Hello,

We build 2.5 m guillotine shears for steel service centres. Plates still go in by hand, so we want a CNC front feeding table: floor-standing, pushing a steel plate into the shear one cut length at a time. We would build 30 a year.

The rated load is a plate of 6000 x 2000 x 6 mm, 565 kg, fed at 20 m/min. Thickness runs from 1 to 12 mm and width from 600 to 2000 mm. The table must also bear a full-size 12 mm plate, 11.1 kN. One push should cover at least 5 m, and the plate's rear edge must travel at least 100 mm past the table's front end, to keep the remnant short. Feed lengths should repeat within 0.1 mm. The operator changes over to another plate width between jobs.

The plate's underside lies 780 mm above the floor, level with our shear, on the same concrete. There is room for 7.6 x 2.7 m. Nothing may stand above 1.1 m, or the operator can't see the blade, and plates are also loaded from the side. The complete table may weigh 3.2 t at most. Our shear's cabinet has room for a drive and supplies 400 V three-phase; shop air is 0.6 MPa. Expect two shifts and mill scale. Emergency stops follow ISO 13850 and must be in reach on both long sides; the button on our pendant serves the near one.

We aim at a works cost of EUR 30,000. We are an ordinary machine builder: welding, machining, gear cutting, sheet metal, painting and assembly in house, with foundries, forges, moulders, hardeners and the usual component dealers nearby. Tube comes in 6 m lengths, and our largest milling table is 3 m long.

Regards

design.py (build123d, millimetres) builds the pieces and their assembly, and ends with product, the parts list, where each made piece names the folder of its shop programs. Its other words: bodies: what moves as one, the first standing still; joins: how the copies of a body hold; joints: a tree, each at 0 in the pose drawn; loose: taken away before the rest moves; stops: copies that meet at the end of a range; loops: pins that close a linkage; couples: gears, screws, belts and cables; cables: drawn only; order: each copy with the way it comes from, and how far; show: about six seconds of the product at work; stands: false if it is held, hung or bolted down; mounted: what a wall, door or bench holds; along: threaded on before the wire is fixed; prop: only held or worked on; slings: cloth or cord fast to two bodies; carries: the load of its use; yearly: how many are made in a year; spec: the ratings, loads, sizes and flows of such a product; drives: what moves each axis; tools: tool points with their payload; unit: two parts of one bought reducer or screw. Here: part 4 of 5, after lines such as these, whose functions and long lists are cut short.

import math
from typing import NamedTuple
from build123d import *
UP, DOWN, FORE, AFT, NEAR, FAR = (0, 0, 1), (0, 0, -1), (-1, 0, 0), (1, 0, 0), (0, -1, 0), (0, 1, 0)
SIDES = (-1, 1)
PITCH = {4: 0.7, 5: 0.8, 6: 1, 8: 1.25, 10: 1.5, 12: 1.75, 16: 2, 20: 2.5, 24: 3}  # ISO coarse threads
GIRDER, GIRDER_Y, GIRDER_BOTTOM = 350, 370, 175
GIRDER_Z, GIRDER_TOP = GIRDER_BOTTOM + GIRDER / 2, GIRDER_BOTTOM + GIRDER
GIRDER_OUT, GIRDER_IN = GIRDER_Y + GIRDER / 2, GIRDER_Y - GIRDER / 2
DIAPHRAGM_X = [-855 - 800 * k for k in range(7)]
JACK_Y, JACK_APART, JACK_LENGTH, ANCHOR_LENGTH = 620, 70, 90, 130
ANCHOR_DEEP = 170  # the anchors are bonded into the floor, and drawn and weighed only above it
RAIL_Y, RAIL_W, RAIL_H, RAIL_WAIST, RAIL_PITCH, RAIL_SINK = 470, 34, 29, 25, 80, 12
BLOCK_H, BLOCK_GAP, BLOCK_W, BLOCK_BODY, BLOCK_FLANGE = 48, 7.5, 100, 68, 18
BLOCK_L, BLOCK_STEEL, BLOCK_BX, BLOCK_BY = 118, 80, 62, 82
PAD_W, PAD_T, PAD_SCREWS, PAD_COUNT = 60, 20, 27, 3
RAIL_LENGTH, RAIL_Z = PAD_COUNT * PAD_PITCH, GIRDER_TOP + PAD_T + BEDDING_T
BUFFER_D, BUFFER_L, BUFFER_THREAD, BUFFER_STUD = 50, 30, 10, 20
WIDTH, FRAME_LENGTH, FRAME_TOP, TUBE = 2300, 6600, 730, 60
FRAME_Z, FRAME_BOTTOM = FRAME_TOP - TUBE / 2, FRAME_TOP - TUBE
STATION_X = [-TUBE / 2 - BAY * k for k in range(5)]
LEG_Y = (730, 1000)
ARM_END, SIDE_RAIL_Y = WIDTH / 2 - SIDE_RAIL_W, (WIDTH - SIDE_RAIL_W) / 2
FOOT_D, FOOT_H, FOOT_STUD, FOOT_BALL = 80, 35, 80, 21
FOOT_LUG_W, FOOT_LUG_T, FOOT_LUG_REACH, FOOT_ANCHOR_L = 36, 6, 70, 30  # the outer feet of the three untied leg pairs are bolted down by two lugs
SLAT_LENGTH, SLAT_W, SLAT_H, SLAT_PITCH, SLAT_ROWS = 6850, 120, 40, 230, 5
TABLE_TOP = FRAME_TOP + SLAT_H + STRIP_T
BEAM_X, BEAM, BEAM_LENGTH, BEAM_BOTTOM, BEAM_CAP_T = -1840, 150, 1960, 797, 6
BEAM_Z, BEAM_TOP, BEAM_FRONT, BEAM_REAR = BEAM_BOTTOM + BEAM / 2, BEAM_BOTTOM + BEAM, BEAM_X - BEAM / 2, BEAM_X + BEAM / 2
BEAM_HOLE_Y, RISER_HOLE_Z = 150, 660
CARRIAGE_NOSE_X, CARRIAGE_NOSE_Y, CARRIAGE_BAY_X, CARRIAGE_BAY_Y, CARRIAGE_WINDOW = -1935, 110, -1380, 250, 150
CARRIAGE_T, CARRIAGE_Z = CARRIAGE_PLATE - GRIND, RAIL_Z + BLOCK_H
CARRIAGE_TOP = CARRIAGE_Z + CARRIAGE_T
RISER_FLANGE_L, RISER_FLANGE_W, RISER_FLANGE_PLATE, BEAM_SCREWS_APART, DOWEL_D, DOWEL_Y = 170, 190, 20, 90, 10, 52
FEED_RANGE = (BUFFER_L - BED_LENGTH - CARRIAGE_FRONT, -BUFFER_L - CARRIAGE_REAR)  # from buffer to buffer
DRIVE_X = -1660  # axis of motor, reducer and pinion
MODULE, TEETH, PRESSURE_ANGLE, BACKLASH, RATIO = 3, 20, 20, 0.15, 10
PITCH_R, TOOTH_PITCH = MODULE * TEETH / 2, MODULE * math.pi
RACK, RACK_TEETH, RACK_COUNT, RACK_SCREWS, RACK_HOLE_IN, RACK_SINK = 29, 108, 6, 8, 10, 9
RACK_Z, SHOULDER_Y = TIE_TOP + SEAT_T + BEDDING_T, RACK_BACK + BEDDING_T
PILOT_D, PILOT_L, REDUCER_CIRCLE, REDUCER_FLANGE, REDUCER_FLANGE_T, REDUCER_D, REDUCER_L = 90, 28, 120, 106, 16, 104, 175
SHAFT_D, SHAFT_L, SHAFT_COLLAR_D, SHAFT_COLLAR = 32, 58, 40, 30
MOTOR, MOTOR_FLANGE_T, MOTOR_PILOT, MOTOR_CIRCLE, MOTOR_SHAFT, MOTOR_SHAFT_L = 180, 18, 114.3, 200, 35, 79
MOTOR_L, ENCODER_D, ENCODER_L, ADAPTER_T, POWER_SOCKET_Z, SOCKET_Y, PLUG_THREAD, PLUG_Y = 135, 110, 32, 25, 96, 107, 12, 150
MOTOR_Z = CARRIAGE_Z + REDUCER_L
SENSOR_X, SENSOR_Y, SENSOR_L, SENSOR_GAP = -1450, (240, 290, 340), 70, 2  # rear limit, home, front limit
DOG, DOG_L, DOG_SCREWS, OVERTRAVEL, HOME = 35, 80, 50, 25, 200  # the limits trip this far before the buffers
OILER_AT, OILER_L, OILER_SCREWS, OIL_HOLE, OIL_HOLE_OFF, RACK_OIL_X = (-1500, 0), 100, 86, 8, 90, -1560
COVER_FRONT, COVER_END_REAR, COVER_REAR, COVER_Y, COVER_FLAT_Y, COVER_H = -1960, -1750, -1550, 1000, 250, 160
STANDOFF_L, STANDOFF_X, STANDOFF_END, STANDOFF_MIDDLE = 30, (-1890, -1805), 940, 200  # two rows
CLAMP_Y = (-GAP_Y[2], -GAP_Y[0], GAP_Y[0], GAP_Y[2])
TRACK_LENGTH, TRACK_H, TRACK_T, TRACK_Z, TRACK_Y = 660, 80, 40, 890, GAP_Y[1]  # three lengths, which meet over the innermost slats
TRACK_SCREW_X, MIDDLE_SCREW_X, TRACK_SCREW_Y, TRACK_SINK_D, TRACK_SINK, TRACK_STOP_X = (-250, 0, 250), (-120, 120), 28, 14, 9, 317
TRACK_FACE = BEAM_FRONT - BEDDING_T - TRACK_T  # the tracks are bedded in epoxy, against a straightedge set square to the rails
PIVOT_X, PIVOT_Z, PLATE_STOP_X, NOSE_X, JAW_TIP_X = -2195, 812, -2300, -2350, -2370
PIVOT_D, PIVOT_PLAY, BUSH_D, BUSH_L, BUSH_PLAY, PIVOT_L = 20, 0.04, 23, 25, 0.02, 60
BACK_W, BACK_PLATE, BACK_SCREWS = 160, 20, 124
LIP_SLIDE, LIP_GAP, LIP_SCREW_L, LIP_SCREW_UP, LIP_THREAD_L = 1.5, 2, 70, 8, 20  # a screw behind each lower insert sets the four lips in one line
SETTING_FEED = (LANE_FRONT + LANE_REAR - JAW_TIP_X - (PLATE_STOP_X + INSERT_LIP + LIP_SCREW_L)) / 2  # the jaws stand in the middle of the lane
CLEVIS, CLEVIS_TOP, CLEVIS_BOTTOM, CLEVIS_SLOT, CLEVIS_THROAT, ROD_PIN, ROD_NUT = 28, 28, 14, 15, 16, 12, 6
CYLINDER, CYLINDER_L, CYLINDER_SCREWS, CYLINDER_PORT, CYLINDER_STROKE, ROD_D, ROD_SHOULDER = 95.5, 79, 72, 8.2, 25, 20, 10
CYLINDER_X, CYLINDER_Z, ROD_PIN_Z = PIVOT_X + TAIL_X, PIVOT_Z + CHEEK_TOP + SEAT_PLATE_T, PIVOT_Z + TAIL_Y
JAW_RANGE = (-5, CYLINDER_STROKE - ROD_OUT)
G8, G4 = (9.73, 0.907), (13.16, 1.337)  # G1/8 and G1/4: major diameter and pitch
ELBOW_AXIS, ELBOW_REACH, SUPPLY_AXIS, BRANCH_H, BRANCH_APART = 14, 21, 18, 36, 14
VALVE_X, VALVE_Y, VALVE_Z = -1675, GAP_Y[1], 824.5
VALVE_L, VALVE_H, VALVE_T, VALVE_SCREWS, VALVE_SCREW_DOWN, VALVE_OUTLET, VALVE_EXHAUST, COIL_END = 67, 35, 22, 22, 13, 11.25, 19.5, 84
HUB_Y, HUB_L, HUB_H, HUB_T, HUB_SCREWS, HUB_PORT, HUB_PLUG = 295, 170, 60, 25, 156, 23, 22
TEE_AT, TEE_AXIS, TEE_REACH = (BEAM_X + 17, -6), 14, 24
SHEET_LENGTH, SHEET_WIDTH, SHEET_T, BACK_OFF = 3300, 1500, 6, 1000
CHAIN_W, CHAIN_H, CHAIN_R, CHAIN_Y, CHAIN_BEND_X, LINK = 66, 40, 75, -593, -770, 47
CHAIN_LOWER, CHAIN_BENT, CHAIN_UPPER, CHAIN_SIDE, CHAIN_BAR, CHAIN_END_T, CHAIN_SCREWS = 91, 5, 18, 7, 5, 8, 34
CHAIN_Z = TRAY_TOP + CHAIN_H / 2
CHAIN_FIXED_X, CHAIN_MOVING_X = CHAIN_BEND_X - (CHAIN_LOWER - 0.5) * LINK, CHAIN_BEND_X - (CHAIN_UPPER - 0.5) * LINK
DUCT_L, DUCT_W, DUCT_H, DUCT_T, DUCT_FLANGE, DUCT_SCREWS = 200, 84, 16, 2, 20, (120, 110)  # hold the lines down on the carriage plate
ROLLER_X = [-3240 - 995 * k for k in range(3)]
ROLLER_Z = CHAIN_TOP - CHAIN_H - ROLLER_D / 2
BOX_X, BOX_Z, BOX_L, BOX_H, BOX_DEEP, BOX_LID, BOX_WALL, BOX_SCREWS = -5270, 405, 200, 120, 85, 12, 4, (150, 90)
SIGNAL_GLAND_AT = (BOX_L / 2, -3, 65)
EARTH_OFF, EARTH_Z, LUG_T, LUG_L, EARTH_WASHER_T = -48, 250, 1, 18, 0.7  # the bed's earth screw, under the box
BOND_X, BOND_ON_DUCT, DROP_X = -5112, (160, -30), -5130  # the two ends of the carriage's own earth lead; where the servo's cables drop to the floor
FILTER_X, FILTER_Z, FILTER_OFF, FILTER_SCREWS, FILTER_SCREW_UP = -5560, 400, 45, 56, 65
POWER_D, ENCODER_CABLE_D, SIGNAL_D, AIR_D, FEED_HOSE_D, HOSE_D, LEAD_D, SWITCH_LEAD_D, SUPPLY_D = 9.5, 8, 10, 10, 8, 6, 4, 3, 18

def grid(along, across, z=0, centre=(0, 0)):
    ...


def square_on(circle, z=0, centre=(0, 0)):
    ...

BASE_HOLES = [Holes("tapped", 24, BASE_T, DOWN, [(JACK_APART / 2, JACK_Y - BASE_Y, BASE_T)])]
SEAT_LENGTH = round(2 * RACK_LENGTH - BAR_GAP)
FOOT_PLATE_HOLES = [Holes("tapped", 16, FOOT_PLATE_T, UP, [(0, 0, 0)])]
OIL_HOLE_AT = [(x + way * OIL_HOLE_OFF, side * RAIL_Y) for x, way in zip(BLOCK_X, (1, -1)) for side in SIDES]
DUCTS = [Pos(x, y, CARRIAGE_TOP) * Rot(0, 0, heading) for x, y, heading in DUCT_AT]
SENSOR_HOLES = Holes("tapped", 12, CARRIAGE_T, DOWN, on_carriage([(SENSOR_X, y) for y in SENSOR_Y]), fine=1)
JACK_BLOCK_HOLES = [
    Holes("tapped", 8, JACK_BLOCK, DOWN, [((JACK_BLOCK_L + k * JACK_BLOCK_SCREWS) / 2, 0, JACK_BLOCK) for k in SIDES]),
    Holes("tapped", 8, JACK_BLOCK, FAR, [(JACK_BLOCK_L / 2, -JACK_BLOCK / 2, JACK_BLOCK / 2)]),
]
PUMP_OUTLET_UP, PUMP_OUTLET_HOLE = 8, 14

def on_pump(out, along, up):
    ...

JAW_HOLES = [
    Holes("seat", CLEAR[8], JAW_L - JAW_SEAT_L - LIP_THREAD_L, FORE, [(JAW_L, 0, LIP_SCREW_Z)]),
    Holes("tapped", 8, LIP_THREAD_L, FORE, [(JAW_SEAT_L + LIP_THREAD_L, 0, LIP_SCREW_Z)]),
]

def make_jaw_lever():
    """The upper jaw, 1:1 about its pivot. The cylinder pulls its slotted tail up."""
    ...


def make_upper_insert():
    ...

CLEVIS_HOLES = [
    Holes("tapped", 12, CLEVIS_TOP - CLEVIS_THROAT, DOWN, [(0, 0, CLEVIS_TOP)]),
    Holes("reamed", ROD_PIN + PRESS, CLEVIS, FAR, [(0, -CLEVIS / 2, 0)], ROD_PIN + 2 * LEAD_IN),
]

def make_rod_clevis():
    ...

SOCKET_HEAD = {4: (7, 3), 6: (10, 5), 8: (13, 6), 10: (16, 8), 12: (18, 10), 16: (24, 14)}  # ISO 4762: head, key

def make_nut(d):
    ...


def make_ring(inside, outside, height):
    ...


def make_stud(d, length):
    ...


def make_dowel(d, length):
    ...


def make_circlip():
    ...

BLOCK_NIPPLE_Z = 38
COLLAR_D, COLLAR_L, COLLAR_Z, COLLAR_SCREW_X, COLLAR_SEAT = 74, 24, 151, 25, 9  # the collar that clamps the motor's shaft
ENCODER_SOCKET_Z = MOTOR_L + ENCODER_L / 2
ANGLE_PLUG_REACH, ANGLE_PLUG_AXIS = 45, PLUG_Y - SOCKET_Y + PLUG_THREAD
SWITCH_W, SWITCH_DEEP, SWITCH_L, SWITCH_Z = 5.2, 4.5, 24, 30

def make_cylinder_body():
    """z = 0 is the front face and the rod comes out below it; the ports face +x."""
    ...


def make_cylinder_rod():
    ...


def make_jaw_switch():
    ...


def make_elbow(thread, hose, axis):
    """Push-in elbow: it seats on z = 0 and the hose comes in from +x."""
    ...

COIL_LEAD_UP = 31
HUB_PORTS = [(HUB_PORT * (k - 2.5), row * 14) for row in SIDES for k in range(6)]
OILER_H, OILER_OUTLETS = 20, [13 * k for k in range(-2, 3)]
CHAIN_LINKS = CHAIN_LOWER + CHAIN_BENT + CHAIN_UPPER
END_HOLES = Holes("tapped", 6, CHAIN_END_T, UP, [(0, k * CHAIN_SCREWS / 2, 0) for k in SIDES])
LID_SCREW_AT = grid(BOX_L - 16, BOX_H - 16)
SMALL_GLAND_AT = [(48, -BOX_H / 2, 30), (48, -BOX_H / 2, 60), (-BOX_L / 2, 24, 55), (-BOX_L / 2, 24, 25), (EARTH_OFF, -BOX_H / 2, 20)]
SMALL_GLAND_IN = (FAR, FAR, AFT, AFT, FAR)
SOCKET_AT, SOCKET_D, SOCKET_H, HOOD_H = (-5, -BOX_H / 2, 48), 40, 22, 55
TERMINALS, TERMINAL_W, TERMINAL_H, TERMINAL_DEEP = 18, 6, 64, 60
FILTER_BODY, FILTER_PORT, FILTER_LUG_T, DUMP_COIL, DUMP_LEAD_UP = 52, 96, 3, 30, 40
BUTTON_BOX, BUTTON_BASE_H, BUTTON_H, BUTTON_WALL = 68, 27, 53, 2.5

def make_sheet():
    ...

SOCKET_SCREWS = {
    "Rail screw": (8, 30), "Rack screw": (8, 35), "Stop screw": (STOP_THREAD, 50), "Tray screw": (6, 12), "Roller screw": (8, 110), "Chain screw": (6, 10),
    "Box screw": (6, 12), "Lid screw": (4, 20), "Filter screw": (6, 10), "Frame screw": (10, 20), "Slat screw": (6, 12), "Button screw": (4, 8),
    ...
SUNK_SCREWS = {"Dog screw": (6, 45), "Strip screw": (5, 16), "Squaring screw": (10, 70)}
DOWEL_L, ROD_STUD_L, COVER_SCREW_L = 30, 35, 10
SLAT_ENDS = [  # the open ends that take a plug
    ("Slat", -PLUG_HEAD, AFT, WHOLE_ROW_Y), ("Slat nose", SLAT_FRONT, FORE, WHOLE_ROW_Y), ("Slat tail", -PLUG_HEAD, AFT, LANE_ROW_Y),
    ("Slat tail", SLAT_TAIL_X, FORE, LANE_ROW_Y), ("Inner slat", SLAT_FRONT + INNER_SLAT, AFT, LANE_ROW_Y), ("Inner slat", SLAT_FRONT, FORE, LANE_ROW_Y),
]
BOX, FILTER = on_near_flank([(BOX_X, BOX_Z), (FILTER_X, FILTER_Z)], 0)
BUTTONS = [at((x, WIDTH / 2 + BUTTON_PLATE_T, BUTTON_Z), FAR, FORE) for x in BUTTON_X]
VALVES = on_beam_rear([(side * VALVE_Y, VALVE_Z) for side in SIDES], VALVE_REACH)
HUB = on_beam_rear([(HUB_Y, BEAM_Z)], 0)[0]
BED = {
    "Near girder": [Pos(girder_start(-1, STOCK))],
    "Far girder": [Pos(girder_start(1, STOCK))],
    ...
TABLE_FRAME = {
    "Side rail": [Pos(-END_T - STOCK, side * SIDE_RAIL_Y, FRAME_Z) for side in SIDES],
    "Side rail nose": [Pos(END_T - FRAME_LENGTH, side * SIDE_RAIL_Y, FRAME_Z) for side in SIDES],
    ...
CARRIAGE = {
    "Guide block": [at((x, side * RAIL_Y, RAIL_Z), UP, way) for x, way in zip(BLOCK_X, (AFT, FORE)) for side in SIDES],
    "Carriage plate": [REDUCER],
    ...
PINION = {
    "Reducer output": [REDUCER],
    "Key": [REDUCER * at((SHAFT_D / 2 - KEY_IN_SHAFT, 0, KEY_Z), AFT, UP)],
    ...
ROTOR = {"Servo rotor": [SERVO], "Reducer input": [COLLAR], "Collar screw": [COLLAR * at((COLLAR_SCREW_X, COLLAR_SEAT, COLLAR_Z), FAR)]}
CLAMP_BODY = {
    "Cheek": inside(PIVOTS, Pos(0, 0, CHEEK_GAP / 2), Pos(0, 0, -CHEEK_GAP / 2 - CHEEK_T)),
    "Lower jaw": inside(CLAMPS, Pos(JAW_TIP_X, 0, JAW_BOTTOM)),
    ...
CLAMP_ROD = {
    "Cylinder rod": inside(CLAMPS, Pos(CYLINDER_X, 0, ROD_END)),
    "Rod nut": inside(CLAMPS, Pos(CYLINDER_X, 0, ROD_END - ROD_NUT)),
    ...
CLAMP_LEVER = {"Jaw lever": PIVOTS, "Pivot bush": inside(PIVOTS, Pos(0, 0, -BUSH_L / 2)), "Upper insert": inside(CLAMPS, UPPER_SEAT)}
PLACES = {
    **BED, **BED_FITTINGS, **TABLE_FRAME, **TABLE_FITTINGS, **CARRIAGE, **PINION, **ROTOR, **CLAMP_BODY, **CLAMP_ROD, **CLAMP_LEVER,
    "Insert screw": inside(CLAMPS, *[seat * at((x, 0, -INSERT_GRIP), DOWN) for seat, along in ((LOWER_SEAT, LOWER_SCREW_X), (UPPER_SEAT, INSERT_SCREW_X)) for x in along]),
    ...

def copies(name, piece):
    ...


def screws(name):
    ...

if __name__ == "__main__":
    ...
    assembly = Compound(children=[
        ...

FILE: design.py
        *copies("Circlip", make_circlip()),  # Circlip
        *copies("Cylinder body", make_cylinder_body()),  # Cylinder body
        *screws("Cylinder screw"),  # Cylinder screw
        *copies("Cylinder elbow", make_elbow(G8, HOSE_D, ELBOW_AXIS)),  # Cylinder elbow
        *copies("Jaw switch", make_jaw_switch()),  # Jaw switch
        *copies("Cylinder rod", make_cylinder_rod()),  # Cylinder rod
        *copies("Rod nut", make_nut(12)),  # Rod nut
        *copies("Rod stud", make_stud(12, ROD_STUD_L)),  # Rod stud
        *copies("Rod clevis", make_rod_clevis()),  # Rod clevis
        *copies("Rod pin", make_dowel(ROD_PIN, CLEVIS)),  # Rod pin
        *copies("Jaw lever", make_jaw_lever()),  # Jaw lever
        *copies("Pivot bush", make_ring(PIVOT_D + BUSH_PLAY, BUSH_D, BUSH_L)),  # Pivot bush
        *copies("Upper insert", make_upper_insert()),  # Upper insert
        *screws("Insert screw"),  # Insert screw
        *copies("Steel plate", make_sheet()),  # Steel plate
    ])


# ================================================================ Cables and hoses
def route(body, d, *corners):
    """Points and headings along straight runs, each corner rounded to a little over three diameters."""
    points = [Vector(p) for p in corners]
    ways = [(b - a).normalized() for a, b in zip(points, points[1:])]
    marks = [(points[0], ways[0])]
    for corner, before, after in zip(points[1:], ways, ways[1:]):
        reach = 3.1 * d * math.tan(math.radians(before.get_angle(after)) / 2)
        marks += [(corner - before * reach, before), (corner + after * reach, after)]
    marks.append((points[-1], ways[-1]))
    return [[body, [round(v, 2) for v in point], [round(v, 4) for v in way]] for point, way in marks]


def cable(d, finish, *parts):
    return {"d": d, "finish": finish, "through": [mark for part in parts for mark in part]}


def spot(frame, x, y, z):
    return (frame * Pos(x, y, z)).position


def from_floor(d, lane, x, across):
    """From the shear's cabinet along the floor, and up into the chain without a break."""
    y = CHAIN_Y + lane
    return [(-SLAT_LENGTH, across, d / 2), (x + across - y, across, d / 2), (x, y, d / 2), (x, y, CHAIN_Z)]


def trunk(d, finish, lane, start, aside, end):
    """From the bed through the chain, up onto the carriage plate, and through the near duct so far beside its middle."""
    y, upper, middle, heading = CHAIN_Y + lane, CHAIN_Z + 2 * CHAIN_R, spot(DUCTS[0], 0, aside, d / 2), DUCTS[0].x_axis.direction
    top, bend = middle + heading * (y - middle.Y) / heading.Y, [["frame", [CHAIN_BEND_X + CHAIN_R, y, CHAIN_Z + CHAIN_R], UP]]
    return cable(d, finish, route("frame", d, *start, (CHAIN_BEND_X, y, CHAIN_Z)), bend,
                 route("carriage", d, (CHAIN_BEND_X, y, upper), (top.X, y, upper), top, *end))


def riser_trunk(d, finish, lane, start, aside, rise, height, across, end):
    """Goes on from the duct into the riser, and up it."""
    x = BEAM_X + rise
    return trunk(d, finish, lane, start, aside, [spot(DUCTS[0], DUCT_L, aside, d / 2), (x, -BEAM / 2 - 35, height), (x, across, height), *[(p[0] or x, p[1] or across, p[2]) for p in end]])


def to_hub(port, z):
    """The last corners of a lead that comes along the beam at this height and drops to its plug."""
    x, y, height = spot(HUB, *HUB_PORTS[port], HUB_T + HUB_PLUG - 5)
    out = x + (22 if height > BEAM_Z else 32)
    return [(out, y, z), (out, y, height), (x, y, height)]


POWER_AT, ENCODER_AT = [(DRIVE_X - ANGLE_PLUG_REACH + 10, side * PLUG_Y, MOTOR_Z + z) for side, z in ((-1, POWER_SOCKET_Z), (1, ENCODER_SOCKET_Z))]
FILTER_OUT, OVER_BEAM, OILER_Z = spot(FILTER, FILTER_PORT - 10, 0, FILTER_OFF), BEAM_TOP + HOSE_D / 2 + 2, CARRIAGE_TOP + OILER_H / 2
BOX_FRONT = -GIRDER_OUT - BOX_DEEP - BOX_LID - AIR_D
SIGNAL_OUT = spot(BOX, *SIGNAL_GLAND_AT)
BED_LUG, FLANK_LUG, CARRIAGE_LUG = PLACES["Earth lug"]
LUG_IN, LUG_OUT = (0, LUG_L - 6, 3), (0, LUG_L + 12, 3)
POWER_LANE, ENCODER_LANE, SIGNAL_LANE, AIR_LANE, BOND_LANE = 13.5, 3, -7.5, -19, 22  # across the chain
TRUNKS = [
    riser_trunk(POWER_D, "orange rubber", POWER_LANE, from_floor(POWER_D, POWER_LANE, DROP_X - 10, -895), 17, -11, RISER_HOLE_Z - 11, -8,
                [(None, None, POWER_AT[2]), (None, -PLUG_Y, POWER_AT[2]), POWER_AT]),
    riser_trunk(ENCODER_CABLE_D, "green rubber", ENCODER_LANE, from_floor(ENCODER_CABLE_D, ENCODER_LANE, DROP_X, -935), 8, -6, RISER_HOLE_Z + 4, 13,
                [(None, None, BEAM_Z + 16), (None, PLUG_Y, BEAM_Z + 16), (BEAM_REAR + 8, PLUG_Y, BEAM_Z + 16), (ENCODER_AT[0] - 24, *ENCODER_AT[1:]), ENCODER_AT]),
    riser_trunk(SIGNAL_D, "grey rubber", SIGNAL_LANE, [(BOX_X + TERMINALS * TERMINAL_W / 2, SIGNAL_OUT.Y, SIGNAL_OUT.Z), SIGNAL_OUT + Vector(45, 0, 0), (CHAIN_FIXED_X - 45, CHAIN_Y + SIGNAL_LANE, CHAIN_Z)],
                -1.5, 6, RISER_HOLE_Z - 11, 12, [(None, None, BEAM_Z), (None, HUB_Y, BEAM_Z), (BEAM_REAR + 10, HUB_Y, BEAM_Z)]),
    riser_trunk(AIR_D, "orange plastic", AIR_LANE, [FILTER_OUT, FILTER_OUT + Vector(35, 0, 0), (BOX_X - BOX_L / 2 - 20, BOX_FRONT, CHAIN_Z), (BOX_X + BOX_L / 2 + 20, BOX_FRONT, CHAIN_Z), (CHAIN_FIXED_X - 45, CHAIN_Y + AIR_LANE, CHAIN_Z)],
                -12, TEE_AT[0] - BEAM_X, RISER_HOLE_Z - 3, TEE_AT[1], [(None, None, BEAM_TOP)]),
    trunk(LEAD_D, "green rubber", BOND_LANE, [spot(FLANK_LUG, *LUG_IN), spot(FLANK_LUG, *LUG_OUT), (BOND_X, CHAIN_Y + BOND_LANE, CHAIN_Z - 60), (BOND_X, CHAIN_Y + BOND_LANE, CHAIN_Z)],
          -19.5, [spot(DUCTS[0], DUCT_L / 2 + 6, -19.5, LEAD_D / 2), spot(CARRIAGE_LUG, *LUG_OUT), spot(CARRIAGE_LUG, *LUG_IN)]),
]


def valve_feed(side):
    x, y, z = spot(VALVES[side > 0], 0, -VALVE_H / 2 - SUPPLY_AXIS, VALVE_T / 2 - ELBOW_REACH + 8)
    turn, drop, top = side * (VALVE_Y - COIL_END - 25), BEAM_REAR + 30, BEAM_TOP + TEE_AXIS
    return cable(FEED_HOSE_D, "orange plastic", route("carriage", FEED_HOSE_D, (TEE_AT[0], TEE_AT[1] + side * 8, top), (TEE_AT[0], turn, top), (drop, turn, top), (drop, turn, z), (drop, y, z), (x, y, z)))


LOOP_X, LOOP_R = BEAM_X - 17, 19  # middle line and inner radius of the hoses' loops on the beam
HOSE_BIGHT, LEAD_BIGHT = {1: 115, -1: 240}, {1: 100, -1: 220}  # how far the loops reach past an outer and an inner clamp


def jaw_hose(clamp, port):
    """Port -1 is the upper one, which opens the jaw. A loop on the beam pays out hose for the clamp's whole range."""
    y, outer = CLAMP_Y[clamp], 1 if abs(CLAMP_Y[clamp]) > VALVE_Y else -1
    way = outer * math.copysign(1, y)
    wider = HOSE_D + 1 if port == way else 0
    start = spot(VALVES[y > 0], port * VALVE_OUTLET, VALVE_H / 2 + BRANCH_H - 12, (VALVE_T - port * outer * BRANCH_APART) / 2)
    x, aside, z = CYLINDER_X + CYLINDER / 2 + ELBOW_AXIS, y + port * 42, CYLINDER_Z + (CYLINDER_PORT if port > 0 else CYLINDER_L - CYLINDER_PORT)
    rear, front, bight = LOOP_X + LOOP_R + wider, LOOP_X - LOOP_R - wider, y + way * (HOSE_BIGHT[outer] + wider)
    loop = [(*p, OVER_BEAM) for p in ((start.X, start.Y), (rear, start.Y + way * 8), (rear, bight), (front, bight), (front, aside), (BEAM_FRONT, aside))]
    return cable(HOSE_D, "blue plastic", route("carriage", HOSE_D, start, *loop),
                 route(f"clamp {clamp + 1}", HOSE_D, (TRACK_FACE + 10, aside, OVER_BEAM), (x if port > 0 else x + 30, aside, OVER_BEAM), (x, aside, z), (x, y + port * 10, z)))


def switch_lead(clamp):
    """Passes under the cover's lip, and loops over the hoses."""
    y, under, z = CLAMP_Y[clamp] + (CYLINDER - SWITCH_DEEP) / 2, OVER_BEAM + 8, OVER_BEAM + 16
    end, lane = to_hub(6 + clamp, z), BEAM_REAR - 12 - 5 * clamp
    bight = y + math.copysign(LEAD_BIGHT[1 if abs(CLAMP_Y[clamp]) > VALVE_Y else -1], y)
    return cable(SWITCH_LEAD_D, "black rubber",
                 route(f"clamp {clamp + 1}", SWITCH_LEAD_D, (CYLINDER_X, y, CYLINDER_Z + SWITCH_Z + SWITCH_L - 2), (CYLINDER_X, y, under), (TRACK_FACE, y, under)),
                 route("carriage", SWITCH_LEAD_D, (BEAM_FRONT, y, z), (LOOP_X, y, z), (LOOP_X, bight, z), (lane, bight, z), (lane, end[0][1], z), *end))


def coil_lead(side, k):
    start = spot(VALVES[side > 0], k * (COIL_END - 6), COIL_LEAD_UP, VALVE_T / 2)
    end, y = to_hub(side + 1 + (k + 1) // 2, BEAM_TOP - 5 + 2 * side), start.Y + k * 20
    return cable(LEAD_D, "black rubber", route("carriage", LEAD_D, start, (start.X, y, start.Z), (end[0][0], y, start.Z + 25), (end[0][0], y, end[0][2]), *end))


def sensor_lead(k):
    """From its switch down onto the carriage plate, through the far duct into the riser, and out of the beam beside the encoder's cable."""
    y, z, x, across = SENSOR_Y[k], RISER_HOLE_Z - 8, BEAM_X + 2 - 5 * (k - 1), (2, -3, -18)[k]
    end, out = to_hub((4, 5, 10)[k], BEAM_Z - 16 + 5 * k), PLUG_Y + 10
    level, top, aside = end[0][2], GIRDER_TOP + DOG + SENSOR_GAP + SENSOR_L, 8 * (1 - k)
    on_plate = [(SENSOR_X - 60, y, CARRIAGE_TOP + LEAD_D / 2), *[spot(DUCTS[1], way * (DUCT_L / 2 + 12), aside, LEAD_D / 2) for way in SIDES]]
    return cable(LEAD_D, "black rubber", route("carriage", LEAD_D, (SENSOR_X, y, top - 4), (SENSOR_X, y, top + 13), (SENSOR_X - 25, y, top + 13), *on_plate, (x, BEAM / 2 + 35, z), (x, across, z),
                                               (x, across, level), (x, out, level), (end[0][0] + 14, out, level), (end[0][0] + 14, end[2][1] - 30, end[2][2]), (end[0][0] + 14, *end[2][1:]), end[2]))


def oil_line(outlet, *corners):
    y = OILER_OUTLETS[outlet]
    return cable(LEAD_D, "clear plastic", route("carriage", LEAD_D, (OILER_AT[0] + OILER_H / 2 + 5, y, OILER_Z), (OIL_TURN_X - abs(y), y, OILER_Z), *corners))


def block_oil(block):
    """Stiff nylon tube, low over the carriage plate."""
    (x, y), outlet = OIL_HOLE_AT[block], (0, 4, 1, 3)[block]
    z, way = RAIL_Z + BLOCK_NIPPLE_Z, 1 if block > 1 else -1
    past = (OIL_TURN_X - abs(OILER_OUTLETS[outlet]), math.copysign(CARRIAGE_BAY_Y if way > 0 else OILER_L, y), OILER_Z)
    return oil_line(outlet, past, (x, y, OILER_Z), (x, y, z), (x + way * (OIL_HOLE_OFF - BLOCK_L / 2 - 4), y, z))


OIL_TURN_X, OVER_OILER = SENSOR_X + 40, OILER_Z + 28
PUMP_OUT, PUMP_TURN, OIL_DROP = on_pump(-8, 0, PUMP_OUTLET_UP), on_pump(-36, 0, PUMP_OUTLET_UP), DRIVE_X + MOTOR / 2 + 9
OIL_LINES = [
    cable(LEAD_D, "clear plastic", route("carriage", LEAD_D, PUMP_OUT, PUMP_TURN, (PUMP_TURN[0], -COVER_FLAT_Y + 30, PUMP_OUT[2]), (OIL_DROP, -COVER_FLAT_Y + 30, PUMP_OUT[2]),
                                         (OIL_DROP, 0, PUMP_OUT[2]), (OIL_DROP, 0, OILER_Z), (OILER_AT[0] - 5, 0, OILER_Z))),
    oil_line(2, (OIL_TURN_X, 0, OVER_OILER), (RACK_OIL_X, PITCH_R, OVER_OILER), (RACK_OIL_X, PITCH_R, RACK_Z + RACK + 3)),
    *[block_oil(k) for k in range(4)],
]
UNDER_FRAME, UNDER_BED, ON_LEG = FRAME_BOTTOM - HOSE_D, GIRDER_BOTTOM - HOSE_D, STATION_X[3] - TUBE / 2 - HOSE_D


def stop_lead(k):
    """Under the far side rail, down a leg and under the bed."""
    start, end, apart = spot(BUTTONS[k], 15, 0, BUTTON_BASE_H / 2), spot(BOX, *SMALL_GLAND_AT[k]), (1 - k) * (HOSE_D + 1)
    x, y = ON_LEG - apart, SIDE_RAIL_Y + apart
    return cable(HOSE_D, "grey rubber", route("frame", HOSE_D, start, start + Vector(-60, 0, 0), (start.X - 120, start.Y, UNDER_FRAME), (start.X - 220, y, UNDER_FRAME), (x, y, UNDER_FRAME), (x, LEG_Y[0], UNDER_FRAME),
                                              (x, LEG_Y[0], UNDER_BED), (end.X, GIRDER_OUT, UNDER_BED), (end.X, end.Y, UNDER_BED), (end.X, end.Y, BOX_Z - TERMINAL_H / 2)))


def filter_lead(start, gland):
    end = spot(BOX, *gland)
    return cable(LEAD_D, "black rubber", route("frame", LEAD_D, start, start + Vector(25, 0, 0), end + Vector(-35, 0, 0), (BOX_X - TERMINALS * TERMINAL_W / 2, end.Y, end.Z)))


SUPPLY_END, EARTH_FROM = spot(BOX, SOCKET_AT[0], -TERMINAL_H / 2, SOCKET_AT[2]), spot(BOX, EARTH_OFF, -TERMINAL_H / 2, SMALL_GLAND_AT[4][2])
BED_LEADS = [
    cable(LEAD_D, "green rubber", route("frame", LEAD_D, EARTH_FROM, EARTH_FROM - Vector(0, 0, 58), spot(BED_LUG, *LUG_OUT), spot(BED_LUG, *LUG_IN))),
    *[stop_lead(k) for k in range(len(BUTTONS))],
    filter_lead(spot(FILTER, 20, 0, FILTER_OFF + 36), SMALL_GLAND_AT[2]),
    filter_lead(spot(FILTER, FILTER_BODY + DUMP_COIL / 2 - 6, DUMP_LEAD_UP, FILTER_OFF), SMALL_GLAND_AT[3]),
    cable(SUPPLY_D, "black rubber", route("frame", SUPPLY_D, SUPPLY_END, (SUPPLY_END.X, SUPPLY_END.Y, SUPPLY_D / 2), (SUPPLY_END.X - 250, -sum(LEG_Y) / 2, SUPPLY_D / 2), (-SLAT_LENGTH, -sum(LEG_Y) / 2, SUPPLY_D / 2))),
]


# ================================================================ Lists for the product
def every(*names):
    return [f"{name}-{k + 1}" for name in names for k in range(len(PLACES[name]))]


def share(index, *names):
    """The copies that belong to one of the four clamps."""
    return [copy for name in names for k, copy in enumerate(every(name)) if k * len(CLAMP_Y) // len(PLACES[name]) == index]


def each_to_each(how, firsts, seconds):
    return [[a, b, how] for a in firsts for b in seconds]


def dealt(how, firsts, seconds):
    """Joins the firsts, in their order and in equal shares, to the seconds."""
    return [[a, seconds[k * len(seconds) // len(firsts)], how] for k, a in enumerate(firsts)]


LOCKED_THREADS = {
    "Base plate": BASE_HOLES[0], "Foot plate": FOOT_PLATE_HOLES[0], "Carriage plate": SENSOR_HOLES, "Rod clevis": CLEVIS_HOLES[0],
    "Jack block": JACK_BLOCK_HOLES[1], "Lower jaw": JAW_HOLES[1],
}


def made(material, finish, *names):
    pieces = {name: {"folder": name.lower().replace(" ", "_"), "material": material, "finish": finish} for name in names}
    for name in LOCKED_THREADS.keys() & names:
        holes = LOCKED_THREADS[name]
        pieces[name]["threads"] = thread((holes.d, holes.pitch), holes.places, holes.way, holes.depth)
    return pieces


def bought(name, material, finish, grams, *threads):
    return {"bought": name, "material": material, "finish": finish, "grams": grams, **({"threads": [t for some in threads for t in some]} if threads else {})}


def thread(size, places, way, depth, male=False):
    d, pitch = size if isinstance(size, tuple) else (size, PITCH[size])
    return [{"male": male, "d": d, "pitch": pitch, "from": list(p), "to": list(Vector(p) + Vector(way) * depth)} for p in places]


def stub(size, length):
    return thread(size, [(0, 0, 0)], DOWN, length, male=True)


def put(names, way=UP, travel=400):
    return {"put": names, "from": list(way), "travel": travel}


def in_turn(names, way=UP, travel=400):
    return [put([name], way, travel) for name in names]


def on_axis(piece, travel, only=None, sense=1):
    """Copies that come in along their own z, one step for each way that this points."""
    ways = {}
    for name, place in zip(every(piece), PLACES[piece]):
        if only is None or name in only:
            ways.setdefault(tuple(round(sense * v, 4) for v in place.z_axis.direction), []).append(name)
    return [put(names, way, travel) for way, names in ways.items()]


def poured(names):
    return {"put": names, "in_place": "poured"}


def group(name, steps, way=UP, travel=400):
    return [{"group": name, "steps": steps}, put([f"@{name}"], way, travel)]


GIRDERS, STUBS = every("Near girder", "Far girder"), every("Near girder stub", "Far girder stub")
CROSS_PLATES, ARMS, LEGS, PADS = every("Cross plate"), every("Arm"), every("Leg"), every("Rail pad")
END_LEGS = LEGS[:4] + LEGS[-4:]

BED_WELDS = [
    *dealt("weld", STUBS, GIRDERS),
    *dealt("weld", every("Girder cap"), GIRDERS + STUBS),
    *each_to_each("weld", ["End tie-1", *every("Diaphragm"), *CROSS_PLATES[:-2]], GIRDERS),
    *each_to_each("weld", ["End tie-2", *CROSS_PLATES[-2:]], STUBS),
    *[join for k in range(0, len(CROSS_PLATES), 2) for join in each_to_each("weld", every("Base plate")[k:k + 2], CROSS_PLATES[k:k + 2])],
    *dealt("weld", every("Tie pad"), GIRDERS + STUBS),
    *dealt("weld", PADS, GIRDERS),
    *dealt("weld", PADS[::PAD_COUNT], STUBS),
    *[[seat, diaphragm, "weld"] for seat, place in zip(every("Rack seat"), PLACES["Rack seat"])
      for diaphragm, x in zip(every("Diaphragm"), DIAPHRAGM_X) if 0 < x - place.position.X < SEAT_LENGTH],
    *each_to_each("weld", ["Rack shoulder-1"], ["End tie-2", *every("Diaphragm")[4:], *every("Rack seat")[:2]]),
    *each_to_each("weld", ["Rack shoulder-2"], ["End tie-1", *every("Diaphragm")[:3], *every("Rack seat")[1:]]),
]
TABLE_WELDS = [
    *dealt("weld", every("Side rail nose"), every("Side rail")),
    *dealt("weld", every("Side rail cap"), every("Side rail", "Side rail nose")),
    *each_to_each("weld", ["Rear bearer-1"], every("Side rail", "Post") + LEGS[:4]),
    *dealt("weld", ARMS, every("Side rail") * 3 + every("Side rail nose")),
    *dealt("weld", every("Arm cap"), ARMS),
    *dealt("weld", every("Spine"), ARMS),
    *dealt("weld", every("Spine"), ["Rear bearer-1"] * 2 + ARMS[:-2]),
    *dealt("weld", LEGS[4:], ARMS),
    *dealt("weld", every("Foot plate"), LEGS),
    *dealt("weld", END_LEGS, every("Leg tie")),
    *dealt("weld", every("Leg tie cap"), every("Leg tie")),
    *dealt("weld", every("Tie flange"), every("Leg tie")),
    *each_to_each("weld", every("Button plate"), ["Side rail-2"]),
    *dealt("weld", every("Slat nose"), every("Slat")),
]
BEDDED = [
    *dealt("glue", PADS, every("Rail bedding")),
    *each_to_each("glue", ["Rack bedding-1"], every("Rack seat", "Rack shoulder")),
    ["Track bedding-1", "Beam-1", "glue"],
]
CLAMP_JOINS = [join for k in range(len(CLAMP_Y)) for join in [
    *each_to_each("weld", share(k, "Cheek"), share(k, "Lower jaw", "Cylinder seat", "Back plate")),
    [*share(k, "Cylinder seat", "Back plate"), "weld"],
    [*share(k, "Pivot bush", "Jaw lever"), "press"],
    [*share(k, "Rod pin", "Rod clevis"), "press"],
    *each_to_each("snap", share(k, "Circlip"), share(k, "Pivot pin")),
]]


def clamp_range(k):
    """Up to its neighbours, or to the stop screw at the track's end. It works only in a gap between slats, and slides past one only in the lane."""
    end = TRACK_Y + TRACK_STOP_X - SOCKET_HEAD[8][0] / 2 + BACK_W / 2
    row = [-end, *CLAMP_Y, end]
    return [row[k] + BACK_W - CLAMP_Y[k], row[k + 2] - BACK_W - CLAMP_Y[k]]


def clamp_joints(k):
    n, y = k + 1, CLAMP_Y[k]
    return [
        {"name": f"clamp {n} setting", "type": "slide", "on": "carriage", "moves": f"clamp {n}", "at": [TRACK_FACE, y, TRACK_Z], "axis": FAR, "range": clamp_range(k),
         "after": {"feed": SETTING_FEED}, "holds_by": [f"Slot bar-{n}", f"Clamp track-{1 if y < 0 else 2}"]},
        {"name": f"jaw {n}", "type": "slide", "on": f"clamp {n}", "moves": f"rod {n}", "at": [CYLINDER_X, y, CYLINDER_Z], "axis": DOWN, "range": JAW_RANGE},
        {"name": f"lever {n}", "type": "hinge", "on": f"clamp {n}", "moves": f"lever {n}", "at": [PIVOT_X, y, PIVOT_Z], "axis": FAR},
    ]


def clamp_steps(k):
    insert_screws = share(k, "Insert screw")
    return group(f"clamp {k + 1}", [
        put(share(k, "Lower jaw")),
        *[put([cheek], way, 60) for cheek, way in zip(share(k, "Cheek"), (NEAR, FAR))],
        put(share(k, "Back plate"), AFT, 60),
        put(share(k, "Cylinder seat"), UP, 120),
        put(share(k, "Lower insert"), UP, 100),
        put(insert_screws[:2], DOWN, 60),
        *group(f"lip screw {k + 1}", [put(share(k, "Lip screw")), put(share(k, "Lip nut"), FORE, 80)], AFT, 80),
        {"group": f"lever {k + 1}", "steps": [put(share(k, "Jaw lever")), put(share(k, "Pivot bush"), NEAR, 60), put(share(k, "Upper insert"), DOWN, 60), put(insert_screws[2:], UP, 60)]},
        {"put": [f"@lever {k + 1}"], "path": [[0, 0, 6], [-400, 0, 0]]},
        put(share(k, "Pivot pin"), NEAR, 120),
        *on_axis("Circlip", 60, share(k, "Circlip")),
        *group(f"cylinder {k + 1}", [
            put(share(k, "Cylinder body", "Cylinder rod", "Jaw switch")),
            *in_turn(share(k, "Rod stud", "Rod nut", "Rod clevis"), DOWN, 60),
            put(share(k, "Cylinder elbow"), AFT, 40),
        ], UP, 200),
        put(share(k, "Cylinder screw"), UP, 120),
        put(share(k, "Rod pin"), NEAR, 120),
        *in_turn(share(k, "Hook shim", "Clamp hook"), UP, 60),
        put(share(k, "Hook screw"), UP, 60),
    ], UP, 300)


STEEL, WHITE, BLACK, ZINC, BLUED = "mild steel S235", "#ecebe4 paint", "#1c1c1e paint", "zinc steel", "blackened steel"
GUIDE, FOOT, CYLINDER_NAME = "profile rail and carriage 35, flanged, 6480 long, with cover strip, two carriages with scrapers, 49.5 kN", "levelling foot M16 x 80, base 80, 800 kg", "compact air cylinder ISO 21287, bore 80, stroke 25, with magnetic switch 24 V DC"
ANCHORED_FOOT, NEEDLE_NAME = "steel levelling foot M16 x 80, base 80 with two fixing lugs, captive ball, 800 kg, 5 kN pull", "drawn cup needle bearing HK3016, 30 x 37 x 16, 27 kN static"
BEDDING = "steel-filled epoxy resin for machine bedding, poured in place, 140 MPa"
REDUCER_NAME, SERVO_NAME = "planetary reducer, frame 100, 10:1, 3 arcmin, 230 N m, 414 N m peak", "AC servo motor 2.9 kW, 400 V, 18.5 N m, 1500 rpm, 180 flange, 17-bit encoder, thermal protector, IP65"
VALVE_NAME, BUTTON_NAME = "5/2 impulse air valve G1/4 with two coils 24 V DC 3 W", "emergency stop button 2 NC in a box 68 x 68"
BOX_NAME, PUMP_NAME = "junction box 200 x 120 x 97, IP65, with 18 double-deck terminals and socket", "hand oil pump, 0.2 litre, 15 bar, with push-in outlet"
CHAIN_NAME = f"cable chain 25 x 50, bend radius {CHAIN_R}, {CHAIN_LINKS} links, with steel end brackets and tie combs"
JAW_NEWTONS = 2820  # 80 bore less the rod, at 0.6 MPa
THRUST, PEAK_THRUST, FEED_SPEED = 5790, 13800, 333  # on the pinion: 18.5 N m x 10 x 0.94, and the reducer's peak; 20 m/min
CARRIAGE_EARTH = [every(name)[-1] for name in ("Earth washer", "Earth lug", "Earth screw")]
FEET = list(zip(every("Foot stud", "Anchored stud"), every("Foot base", "Anchored base"), every("Foot nut")))
JAWS = [f"jaw {k + 1}" for k in range(len(CLAMP_Y))]

product = {
    "name": "CNC front feeding table for a guillotine shear",
    "yearly": 30,
    "pieces": {
        **made(STEEL, WHITE, *BED, *TABLE_FRAME, "Chain tray", "Carriage plate", "Riser", "Riser flange", "Beam", "Beam cap"),
        **made(STEEL, BLACK, "Slat", "Slat nose", "Inner slat", "Slat tail", "Floor pad"),
        **made("structural steel S355", BLACK, "End stop"),
        **made(STEEL, BLUED, "Switch dog", "Roller axle", "Drive plate", "Jack block"),
        **made(STEEL, ZINC, "Chain bracket", "Valve bracket", "Cover rest", "Cable duct", "Tie shim", "Post shim", "Hook shim"),
        **made("steel DC01", "#c8202f paint", "Cover"),
        **made("phenolic laminate", "#1c1c1e plastic", "Wear strip", "Short strip"),
        **made("acetal (POM)", "black plastic", "Chain roller"),
        **made("structural steel S355", BLUED, "Cheek", "Lower jaw", "Cylinder seat", "Back plate", "Pinion guard"),
        **made("steel C45", BLUED, "Clamp track", "Middle track", "Clamp hook", "Slot bar", "Squaring pin", "Rod clevis"),
        **made("alloy steel 42CrMo4", BLUED, "Jaw lever"),
        **made("case-hardening steel 16MnCr5", "steel", "Pinion", "Pinion cap", "Pivot pin"),
        **made("tool steel O1", "steel", "Lower insert", "Upper insert"),
        **{name: {"bought": f"ISO4762 M{d}x{length}"} for name, (d, length) in SOCKET_SCREWS.items()},
        **{name: {"bought": f"ISO10642 M{d}x{length}", "finish": BLUED} for name, (d, length) in SUNK_SCREWS.items()},
        "Cover screw": {"bought": f"ISO7380 M6x{COVER_SCREW_L}"},
        "Jack screw": {"bought": f"ISO4017 M24x{JACK_LENGTH}", "finish": BLUED},
        "Jack nut": {"bought": "ISO4032 M24", "finish": BLUED},
        "Anchor stud": bought(f"bonded floor anchor M20, {ANCHOR_LENGTH} above the floor and {ANCHOR_DEEP} in the concrete", "steel", BLUED, 320, stub(20, ANCHOR_LENGTH)),
        "Anchor washer": {"bought": "ISO7089 M20", "finish": BLUED},
        "Anchor nut": {"bought": "ISO4032 M20", "finish": BLUED},
        "Foot nut": {"bought": "ISO4035 M16"},
        "Switch nut": {"bought": "ISO4035 M12x1"},
        "Pump nut": {"bought": "ISO4032 M6"},
        "Drive washer": {"bought": "ISO7089 M12"},
        **dict.fromkeys(("Backlash nut", "Lip nut"), {"bought": "ISO4032 M8"}),
        "Lip screw": {"bought": f"ISO4017 M8x{LIP_SCREW_L}", "finish": BLUED},
        "Rod nut": {"bought": "ISO4035 M12"},
        "Rod stud": {"bought": f"ROD M12x{ROD_STUD_L}"},
        "Rod pin": bought(f"hardened dowel pin {ROD_PIN} m6 x {CLEVIS}, steel, ISO 8734", "steel", "steel", 25),
        "Beam dowel": bought(f"hardened dowel pin {DOWEL_D} m6 x {DOWEL_L}, steel, ISO 8734", "steel", "steel", 18),
        "Key": bought("parallel key DIN6885 A 10 x 8 x 50, steel C45", "steel", "steel", 30),
        "Circlip": bought("shaft circlip DIN 471 20 x 1.2, groove 19 x 1.3", "spring steel", BLUED, 1.4),
        "Pivot bush": bought("wrapped composite bush 20 x 23 x 25", "steel", "bronze", 19),
        "Standoff": bought("brass spacer bolt M6 x 30, inside and outside thread", "brass", "brass", 22, stub(6, 10), thread(6, [(0, 0, STANDOFF_L)], DOWN, 12)),
        "Foot stud": bought(FOOT, "steel", ZINC, 190, thread(16, [(0, 0, 0)], UP, FOOT_STUD, male=True)),
        "Foot base": bought(FOOT, "PA6-GF30", "black plastic", 60),
        "Anchored stud": bought(ANCHORED_FOOT, "steel", ZINC, 190, thread(16, [(0, 0, 0)], UP, FOOT_STUD, male=True)),
        "Anchored base": bought(ANCHORED_FOOT, "steel", "black paint", 550),
        "Foot anchor": bought(f"bonded floor anchor M10, {FOOT_ANCHOR_L} above the floor and 90 in the concrete", "steel", BLUED, 18, stub(10, FOOT_ANCHOR_L)),
        "Lug nut": {"bought": "ISO4032 M10", "finish": BLUED},
        "Slat plug": bought("ribbed tube end plug for tube 120 x 40 x 2.5", "LDPE", "#1c1c1e plastic", 30),
        "Grommet": bought("cable grommet for a 60 hole in an 8 wall", "rubber", "black rubber", 14),
        "Earth washer": bought("toothed lock washer DIN 6798 A 6.4", "spring steel", ZINC, 0.3),
        "Earth lug": bought("ring cable lug M6, 4 mm2, for the protective earth", "copper", "tin", 1.7),
        "Buffer": bought("urethane stop buffer 50 x 30, stud M10, 20 kN", "TPU", "black rubber", 100, stub(BUFFER_THREAD, BUFFER_STUD)),
        "Rail bedding": bought(BEDDING, "epoxy resin", "dark grey plastic", 2550),
        "Rack bedding": bought(BEDDING, "epoxy resin", "dark grey plastic", 2470),
        "Track bedding": bought(BEDDING, "epoxy resin", "dark grey plastic", 1070),
        "Rail": bought(GUIDE, "steel", "steel", 40800),
        "Rail strip": bought(GUIDE, "stainless steel 304", "stainless steel", 560),
        "Guide block": bought(GUIDE, "steel", "steel", 1560, thread(10, grid(BLOCK_BX, BLOCK_BY, BLOCK_H), DOWN, BLOCK_FLANGE)),
        "Rack": bought("gear rack module 3, 29 x 29, hardened and ground, six matched lengths of 108 teeth", "steel", BLUED, 34800),
        "Reducer housing": bought(REDUCER_NAME, "steel", "dark grey paint", 6500, thread(12, square_on(MOTOR_CIRCLE, REDUCER_L), DOWN, ADAPTER_T)),
        "Reducer output": bought(REDUCER_NAME, "steel", "steel", 2200, thread(12, [(0, 0, -SHAFT_COLLAR - SHAFT_L)], UP, 28)),
        "Reducer input": bought(REDUCER_NAME, "steel", "steel", 1200, thread(8, [(COLLAR_SCREW_X, -1, COLLAR_Z)], NEAR, 22)),
        "Needle cup": bought(NEEDLE_NAME, "case-hardened sheet steel", "steel", 17),
        "Needle cage": bought(NEEDLE_NAME, "bearing steel 100Cr6", "steel", 14),
        "Servo stator": bought(SERVO_NAME, "steel", "black paint", 9000, thread((28, 1.5), [(0, -SOCKET_Y, POWER_SOCKET_Z)], FAR, 14, male=True)),
        "Servo rotor": bought(SERVO_NAME, "steel", "steel", 4000),
        "Servo encoder": bought(SERVO_NAME, "aluminium", "black paint", 500, thread((16, 1), [(0, -SOCKET_Y, ENCODER_SOCKET_Z)], FAR, 14, male=True)),
        "Power plug": bought("right-angle motor plug M28, 4 poles, 30 A, keyed", "zinc", "nickel", 160, thread((28, 1.5), [(0, 0, 0)], UP, PLUG_THREAD)),
        "Encoder plug": bought("right-angle encoder plug M16, 10 poles, keyed", "zinc", "nickel", 60, thread((16, 1), [(0, 0, 0)], UP, PLUG_THREAD)),
        "Proximity switch": bought("inductive proximity switch M12 x 1, 4 mm, 24 V DC", "brass", "nickel", 35, thread((12, 1), [(0, 0, 0)], UP, SENSOR_L, male=True)),
        "Sensor hub": bought("sensor and actuator distributor, 12 ports M12 with plugs, 24 V DC, IP67", "PBT-GF30", "yellow plastic", 450),
        "Cylinder body": bought(CYLINDER_NAME, "aluminium", "aluminium", 1200, thread(G8, [(CYLINDER / 2, 0, z) for z in (CYLINDER_PORT, CYLINDER_L - CYLINDER_PORT)], FORE, 7.5)),
        "Cylinder rod": bought(CYLINDER_NAME, "steel", "chrome", 170, thread(12, [(0, 0, 0)], UP, 20)),
        "Jaw switch": bought(CYLINDER_NAME, "PA6", "black plastic", 1),
        "Cylinder elbow": bought("push-in elbow G1/8, tube 6", "acetal (POM)", "black plastic", 10, stub(G8, 6)),
        "Supply elbow": bought("push-in elbow G1/4, tube 8", "acetal (POM)", "black plastic", 18, stub(G4, 6)),
        "Air branch": bought("push-in Y fitting G1/4, two tubes 6", "acetal (POM)", "black plastic", 20, stub(G4, 7)),
        "Air tee": bought("push-in bulkhead tee M16 x 1, tube 10, two tubes 8", "brass", "nickel", 45, stub((16, 1), 18)),
        "Silencer": bought("sintered exhaust silencer G1/8", "brass", "brass", 8, stub(G8, 6)),
        "Valve body": bought(VALVE_NAME, "aluminium", "aluminium", 103, thread(G4, [(0, -VALVE_H / 2, VALVE_T / 2)], FAR, 10),
                             thread(G4, [(k * VALVE_OUTLET, VALVE_H / 2, VALVE_T / 2) for k in SIDES], NEAR, 10), thread(G8, [(k * VALVE_EXHAUST, -VALVE_H / 2, VALVE_T / 2) for k in SIDES], FAR, 10)),
        "Valve coil": bought(VALVE_NAME, "PA6", "black plastic", 95),
        "Air filter": bought("air service unit G3/8, 0.6 MPa: lockable shut-off, filter regulator with gauge and pressure switch, soft-start and dump valve 24 V DC 3 W", "aluminium", "light grey paint", 1500),
        "Oil pump": bought(PUMP_NAME, "aluminium", "aluminium", 380),
        "Oil tank": bought(PUMP_NAME, "PC", "clear", 70),
        "Oil divider": bought("oil metering manifold, 5 outlets for tube 4", "brass", "brass", 320),
        "Cable chain": bought(CHAIN_NAME, "PA6-GF30", "black plastic", 4800),
        **dict.fromkeys(("Fixed chain end", "Moving chain end"), bought(CHAIN_NAME, "steel", "black paint", 115, thread(6, END_HOLES.places, UP, CHAIN_END_T))),
        "Terminal box": bought(BOX_NAME, "PC", "light grey plastic", 520, thread(4, [(x, y, BOX_DEEP) for x, y, _ in LID_SCREW_AT], DOWN, 12),
                               thread((SOCKET_D, 1.5), [SOCKET_AT], NEAR, SOCKET_H, male=True),
                               thread((20, 1.5), [SIGNAL_GLAND_AT], FORE, BOX_WALL),
                               *[thread((12, 1.5), [place], way, BOX_WALL) for place, way in zip(SMALL_GLAND_AT, SMALL_GLAND_IN)]),
        "Terminal row": bought(BOX_NAME, "PA6", "grey plastic", 260),
        "Box lid": bought("junction box lid 200 x 120 with gasket", "PC", "light grey plastic", 160),
        "Supply plug": bought("round control plug M40, 28 poles 24 V DC and earth, keyed", "aluminium", "nickel", 250, thread((SOCKET_D, 1.5), [(0, 0, SOCKET_H / 2)], UP, SOCKET_H / 2)),
        "Signal gland": bought("nylon gland M20 x 1.5", "PA6", "black plastic", 12, stub((20, 1.5), 8)),
        "Small gland": bought("nylon gland M12 x 1.5", "PA6", "black plastic", 4, stub((12, 1.5), 8)),
        "Stop button base": bought(BUTTON_NAME, "PC", "dark grey plastic", 80, thread((12, 1.5), [(BUTTON_BOX / 2, 0, BUTTON_BASE_H / 2)], FORE, BUTTON_WALL)),
        "Stop button lid": bought(BUTTON_NAME, "PC", "yellow plastic", 50),
        "Stop button head": bought(BUTTON_NAME, "PC", "red plastic", 30),
        "Steel plate": {"bought": f"hot-rolled steel plate {SHEET_LENGTH} x {SHEET_WIDTH} x {SHEET_T}", "material": "steel", "finish": "#8a7e7e paint", "grams": 233000, "prop": True},
    },
    "bodies": {
        "frame": [],
        "carriage": every(*CARRIAGE) + CARRIAGE_EARTH,
        "pinion": every(*PINION),
        "rotor": every(*ROTOR),
        **{f"clamp {k + 1}": share(k, *CLAMP_BODY) + share(k, "Insert screw")[:2] for k in range(len(CLAMP_Y))},
        **{f"rod {k + 1}": share(k, *CLAMP_ROD) for k in range(len(CLAMP_Y))},
        **{f"lever {k + 1}": share(k, *CLAMP_LEVER) + share(k, "Insert screw")[2:] for k in range(len(CLAMP_Y))},
        **{f"roller {k + 1}": [roller] for k, roller in enumerate(every("Chain roller"))},
        "plate": ["Steel plate-1"],
    },
    "joins": [
        *BED_WELDS,
        *TABLE_WELDS,
        *CLAMP_JOINS,
        *BEDDED,
        *dealt("glue", every("Rail strip"), every("Rail")),  # self-adhesive
        ["Needle cup-1", "Pinion guard-1", "press"],
        *each_to_each("weld", ["Riser-1"], ["Carriage plate-1", "Riser flange-1"]),
        *each_to_each("weld", ["Beam-1"], every("Beam cap")),
        *each_to_each("press", every("Beam dowel"), ["Riser flange-1"]),
        *dealt("press", every("Slat plug"), every(*[end[0] for end in SLAT_ENDS])),
        ["Servo rotor-1", "Reducer input-1", "clamp"],
        ["Oil tank-1", "Oil pump-1", "press"],
    ],
    "joints": [
        {"name": "feed", "type": "slide", "on": "frame", "moves": "carriage", "at": [DRIVE_X, 0, RAIL_Z + RAIL_H], "axis": AFT, "range": FEED_RANGE},
        {"name": "pinion", "type": "hinge", "on": "carriage", "moves": "pinion", "at": [DRIVE_X, 0, CARRIAGE_Z], "axis": UP},
        {"name": "rotor", "type": "hinge", "on": "carriage", "moves": "rotor", "at": [DRIVE_X, 0, MOTOR_Z], "axis": UP},
        *[joint for k in range(len(CLAMP_Y)) for joint in clamp_joints(k)],
        *[{"name": f"roller {k + 1}", "type": "hinge", "on": "frame", "moves": f"roller {k + 1}", "at": [x, CHAIN_Y, ROLLER_Z], "axis": FAR} for k, x in enumerate(ROLLER_X)],
        # The plate only lies on the slats and in the jaws of clamps 1 to 3; it stays behind when they open and back off
        {"name": "plate", "type": "slide", "on": "clamp 2", "moves": "plate", "at": [PLATE_STOP_X, CLAMP_Y[1], TABLE_TOP], "axis": FORE, "range": [0, BACK_OFF], "loose": True},
    ],
    "stops": [
        {"joint": "feed", "at": FEED_RANGE[0], "between": ["Carriage plate-1", "Buffer-3"]},
        {"joint": "feed", "at": FEED_RANGE[1], "between": ["Carriage plate-1", "Buffer-1"]},
        *[{"joint": f"clamp {k + 1} setting", "at": end, "between": [f"Back plate-{k + 1}", ["Track stop-1", *every("Back plate"), "Track stop-2"][k + 2 * way]]}
          for k in range(len(CLAMP_Y)) for way, end in enumerate(clamp_range(k))],
    ],
    "loops": [{"between": [f"lever {k + 1}", f"rod {k + 1}"], "type": "slot", "at": [CYLINDER_X, y, ROD_PIN_Z], "axis": FAR, "along": AFT} for k, y in enumerate(CLAMP_Y)],
    "couples": [
        {"follows": "pinion", "drive": "feed", "ratio": math.degrees(1 / PITCH_R), "between": ["Pinion-1", "Rack-1"]},
        {"follows": "rotor", "drive": "pinion", "ratio": RATIO, "between": ["Reducer input-1", "Reducer output-1"], "unit": True},
    ],
    "drives": [
        {"joint": "feed", "by": ["Servo stator-1", "Servo rotor-1"], "rated": THRUST, "peak": PEAK_THRUST, "speed": FEED_SPEED, "brake": False},
        *[{"joint": jaw, "by": share(k, "Cylinder body", "Cylinder rod"), "rated": JAW_NEWTONS, "peak": JAW_NEWTONS, "speed": 50} for k, jaw in enumerate(JAWS)],
    ],
    "tools": [{"on": "Beam-1", "at": [PLATE_STOP_X, 0, TABLE_TOP], "payload_kg": 565}],  # a 6000 x 2000 x 6 plate, which slides on the slats
    "slings": [["Cable chain-1", "frame", "carriage"]],
    # Supply, all from the shear's cabinet. The servo's two cables run apart and screened, without a break, from its drive to its plugs;
    # all else comes through the plug under the junction box:
    #   400 V three-phase from the servo drive behind a 16 A breaker, 12 A rated and 28 A for 3 s: servo, by the orange 4 x 1.5 mm2 chain cable,
    #     which is rated for a radius of 7.5 diameters and rolls at 7.9
    #   5 V, 0.2 A from the servo drive: encoder, by the green screened cable; the axis is level and has no holding brake
    #   protective earth: from the terminals to the bed's own earth screw, and to the carriage by a 4 mm2 lead of its own as well as the servo's cable
    #   24 V DC from the PLC's supply behind a 2 A fuse, by the grey 16-core cable to the hub: four valve coils (0.13 A each) on PLC outputs,
    #     four jaw switches and the home and two limit switches on PLC inputs; the pressure switch has its own lead to the box
    #   24 V DC, 0.13 A, from the safety relay's delayed contacts: dump valve, by its own lead to the box
    #   stop buttons: two normally closed channels each, in series with the button on the shear's pendant, to the safety relay. Stop category 1:
    #     the shear stops, the coils lose their 24 V, and the drive brakes into its resistor at rated thrust, in 10 to 15 mm, so that the plate doesn't slip;
    #     0.2 s later the relay takes the torque off and drops the dump valve, which vents the jaws. The limit switches brake in the same way
    #   power failure: a normally closed contactor puts the servo's windings on braking resistors, which stop the carriage within 30 mm
    #   air, 0.6 MPa: lockable shut-off, filter regulator, dump valve, chain, tee, one valve to each pair of clamps
    # The five lines in the chain are tied to the combs at both its ends. The carriage's path is fenced where the table is set up, with the buttons outside.
    "cables": [
        *TRUNKS,
        *[valve_feed(side) for side in SIDES],
        *[jaw_hose(k, port) for k in range(len(CLAMP_Y)) for port in SIDES],
        *[switch_lead(k) for k in range(len(CLAMP_Y))],
        *[coil_lead(side, k) for side in SIDES for k in SIDES],
        *[sensor_lead(k) for k in range(len(SENSOR_Y))],
        *OIL_LINES,
        *BED_LEADS,
    ],
    "order": [
        put(every("Floor pad")),
        put(every("Anchor stud"), UP, 60),
        *group("bed", [
            put(GIRDERS),
            put(STUBS, FORE, 60),
            put(every("End tie", "Diaphragm")),
            put(CROSS_PLATES, DOWN, 200),
            put(every("Base plate"), DOWN, 60),
            put(PADS, UP, 60),
            *on_axis("Tie pad", 60),
            put(every("Girder cap")[:2], AFT, 60),
            put(every("Girder cap")[2:], FORE, 60),
            put(every("Rack shoulder"), UP, 120),
            put(every("Rack seat"), UP, 120),
            put(every("Jack nut"), UP, 200),
            put(every("Jack screw"), UP, 200),
        ], UP, 200),
        put(every("Anchor washer"), UP, 200),
        put(every("Anchor nut"), UP, 200),
        poured(every("Rail bedding")),
        put(every("Rail"), UP, 120),
        put(every("Rail screw"), UP, 120),
        put(every("Rail strip"), UP, 120),
        poured(["Rack bedding-1"]),
        put(["Rack-1"], UP, 120),
        put(every("Rack screw"), UP, 120),
        put(every("Guide block"), AFT, 2000),
        *group("carriage", [
            put(["Carriage plate-1"]),
            put(["Riser-1"], UP, 60),
            put(["Riser flange-1"], UP, 60),
            put(every("Beam dowel"), UP, 60),
            *on_axis("Grommet", 30, every("Grommet")[:2]),
            put(["Drive plate-1", "Jack block-1"], DOWN, 60),
            put(every("Drive washer"), UP, 300),
            put(every("Drive screw", "Jack block screw"), UP, 300),
            *in_turn(["Backlash nut-1", "Backlash screw-1"], NEAR, 60),
            *group("guard", [put(["Pinion guard-1"]), put(["Needle cup-1", "Needle cage-1"], UP, 120)], DOWN, 120),
            put(every("Guard screw"), DOWN, 120),
            put(every("Proximity switch", "Oil divider"), UP, 300),
            put(every("Switch nut", "Divider screw"), UP, 300),
        ], UP, 200),
        put(every("Block screw"), UP, 300),
        *group("reducer", [
            put(every("Reducer housing", "Reducer output", "Reducer input")),
            put(["Key-1"], AFT, 60),
            *in_turn(["Pinion-1", "Pinion cap-1", "Pinion screw-1"], DOWN, 120),
        ], UP, 350),
        put(every("Reducer screw"), UP, 250),
        put(every("Cable duct"), UP, 60),
        put(every("Duct screw"), UP, 60),
        *on_axis("End stop", 60),
        *on_axis("Stop screw", 60),
        *on_axis("Buffer", 60),
        put(every("Switch dog"), UP, 120),
        put(every("Dog screw"), UP, 120),
        put(every("Chain tray", "Roller axle")[:2], NEAR, 200),
        put(every("Tray screw"), NEAR, 200),
        *[step for k in range(len(ROLLER_X)) for step in group(f"roller {k + 1}", [put([f"Roller axle-{k + 1}"]), put([f"Chain roller-{k + 1}"], FAR, 120)], NEAR, 200)],
        put(every("Roller screw"), NEAR, 200),
        put(every("Cable chain", "Fixed chain end", "Moving chain end"), NEAR, 200),
        put(["Chain bracket-1"], UP, 300),
        put(every("Bracket screw")[:2], UP, 300),
        put(every("Tow screw"), UP, 120),
        put(every("Chain screw"), DOWN, 60),
        put(every("Terminal box", "Terminal row"), NEAR, 200),
        put(["Air filter-1"], NEAR, 200),
        put(every("Box screw", "Filter screw"), NEAR, 200),
        put(["Signal gland-1"], AFT, 30),
        *on_axis("Small gland", 20, every("Small gland")[:-len(BUTTONS)]),
        *[step for name in ("Earth washer", "Earth lug", "Earth screw") for step in on_axis(name, 60)],
        put(["Box lid-1"], NEAR, 120),
        put(every("Lid screw"), NEAR, 120),
        *group("table", [
            put(["Rear bearer-1", *ARMS]),
            put(every("Spine"), UP, 120),
            *on_axis("Arm cap", 30),
            *[put([f"Side rail{part}-{k + 1}"], (0, side, 0), 60) for part in ("", " nose") for k, side in enumerate(SIDES)],
            put(every("Side rail cap")[:2], AFT, 30),
            put(every("Side rail cap")[2:], FORE, 30),
            put(LEGS + every("Post"), DOWN, 700),
            put(every("Button plate"), FAR, 200),
            put(every("Foot plate"), DOWN, 30),
            put(every("Leg tie")[:2], FORE, 120),
            put(every("Leg tie")[2:], AFT, 120),
            *on_axis("Leg tie cap", 200),
            *on_axis("Tie flange", 60, sense=-1),
            *[step for k, (stud, base, nut) in enumerate(FEET) for step in group(f"foot {k + 1}", [put([stud, base]), put([nut], UP, 120)], DOWN, 120)],
        ], UP, 900),
        put(every("Tie shim"), UP, 200),
        *on_axis("Frame screw", 60),
        put(every("Post shim"), FORE, 100),
        put(every("Post screw"), UP, 60),
        put(every("Foot anchor"), UP, 100),
        put(every("Lug nut"), UP, 100),
        put(every("Stop button base"), FAR, 120),
        put(every("Button screw"), FAR, 120),
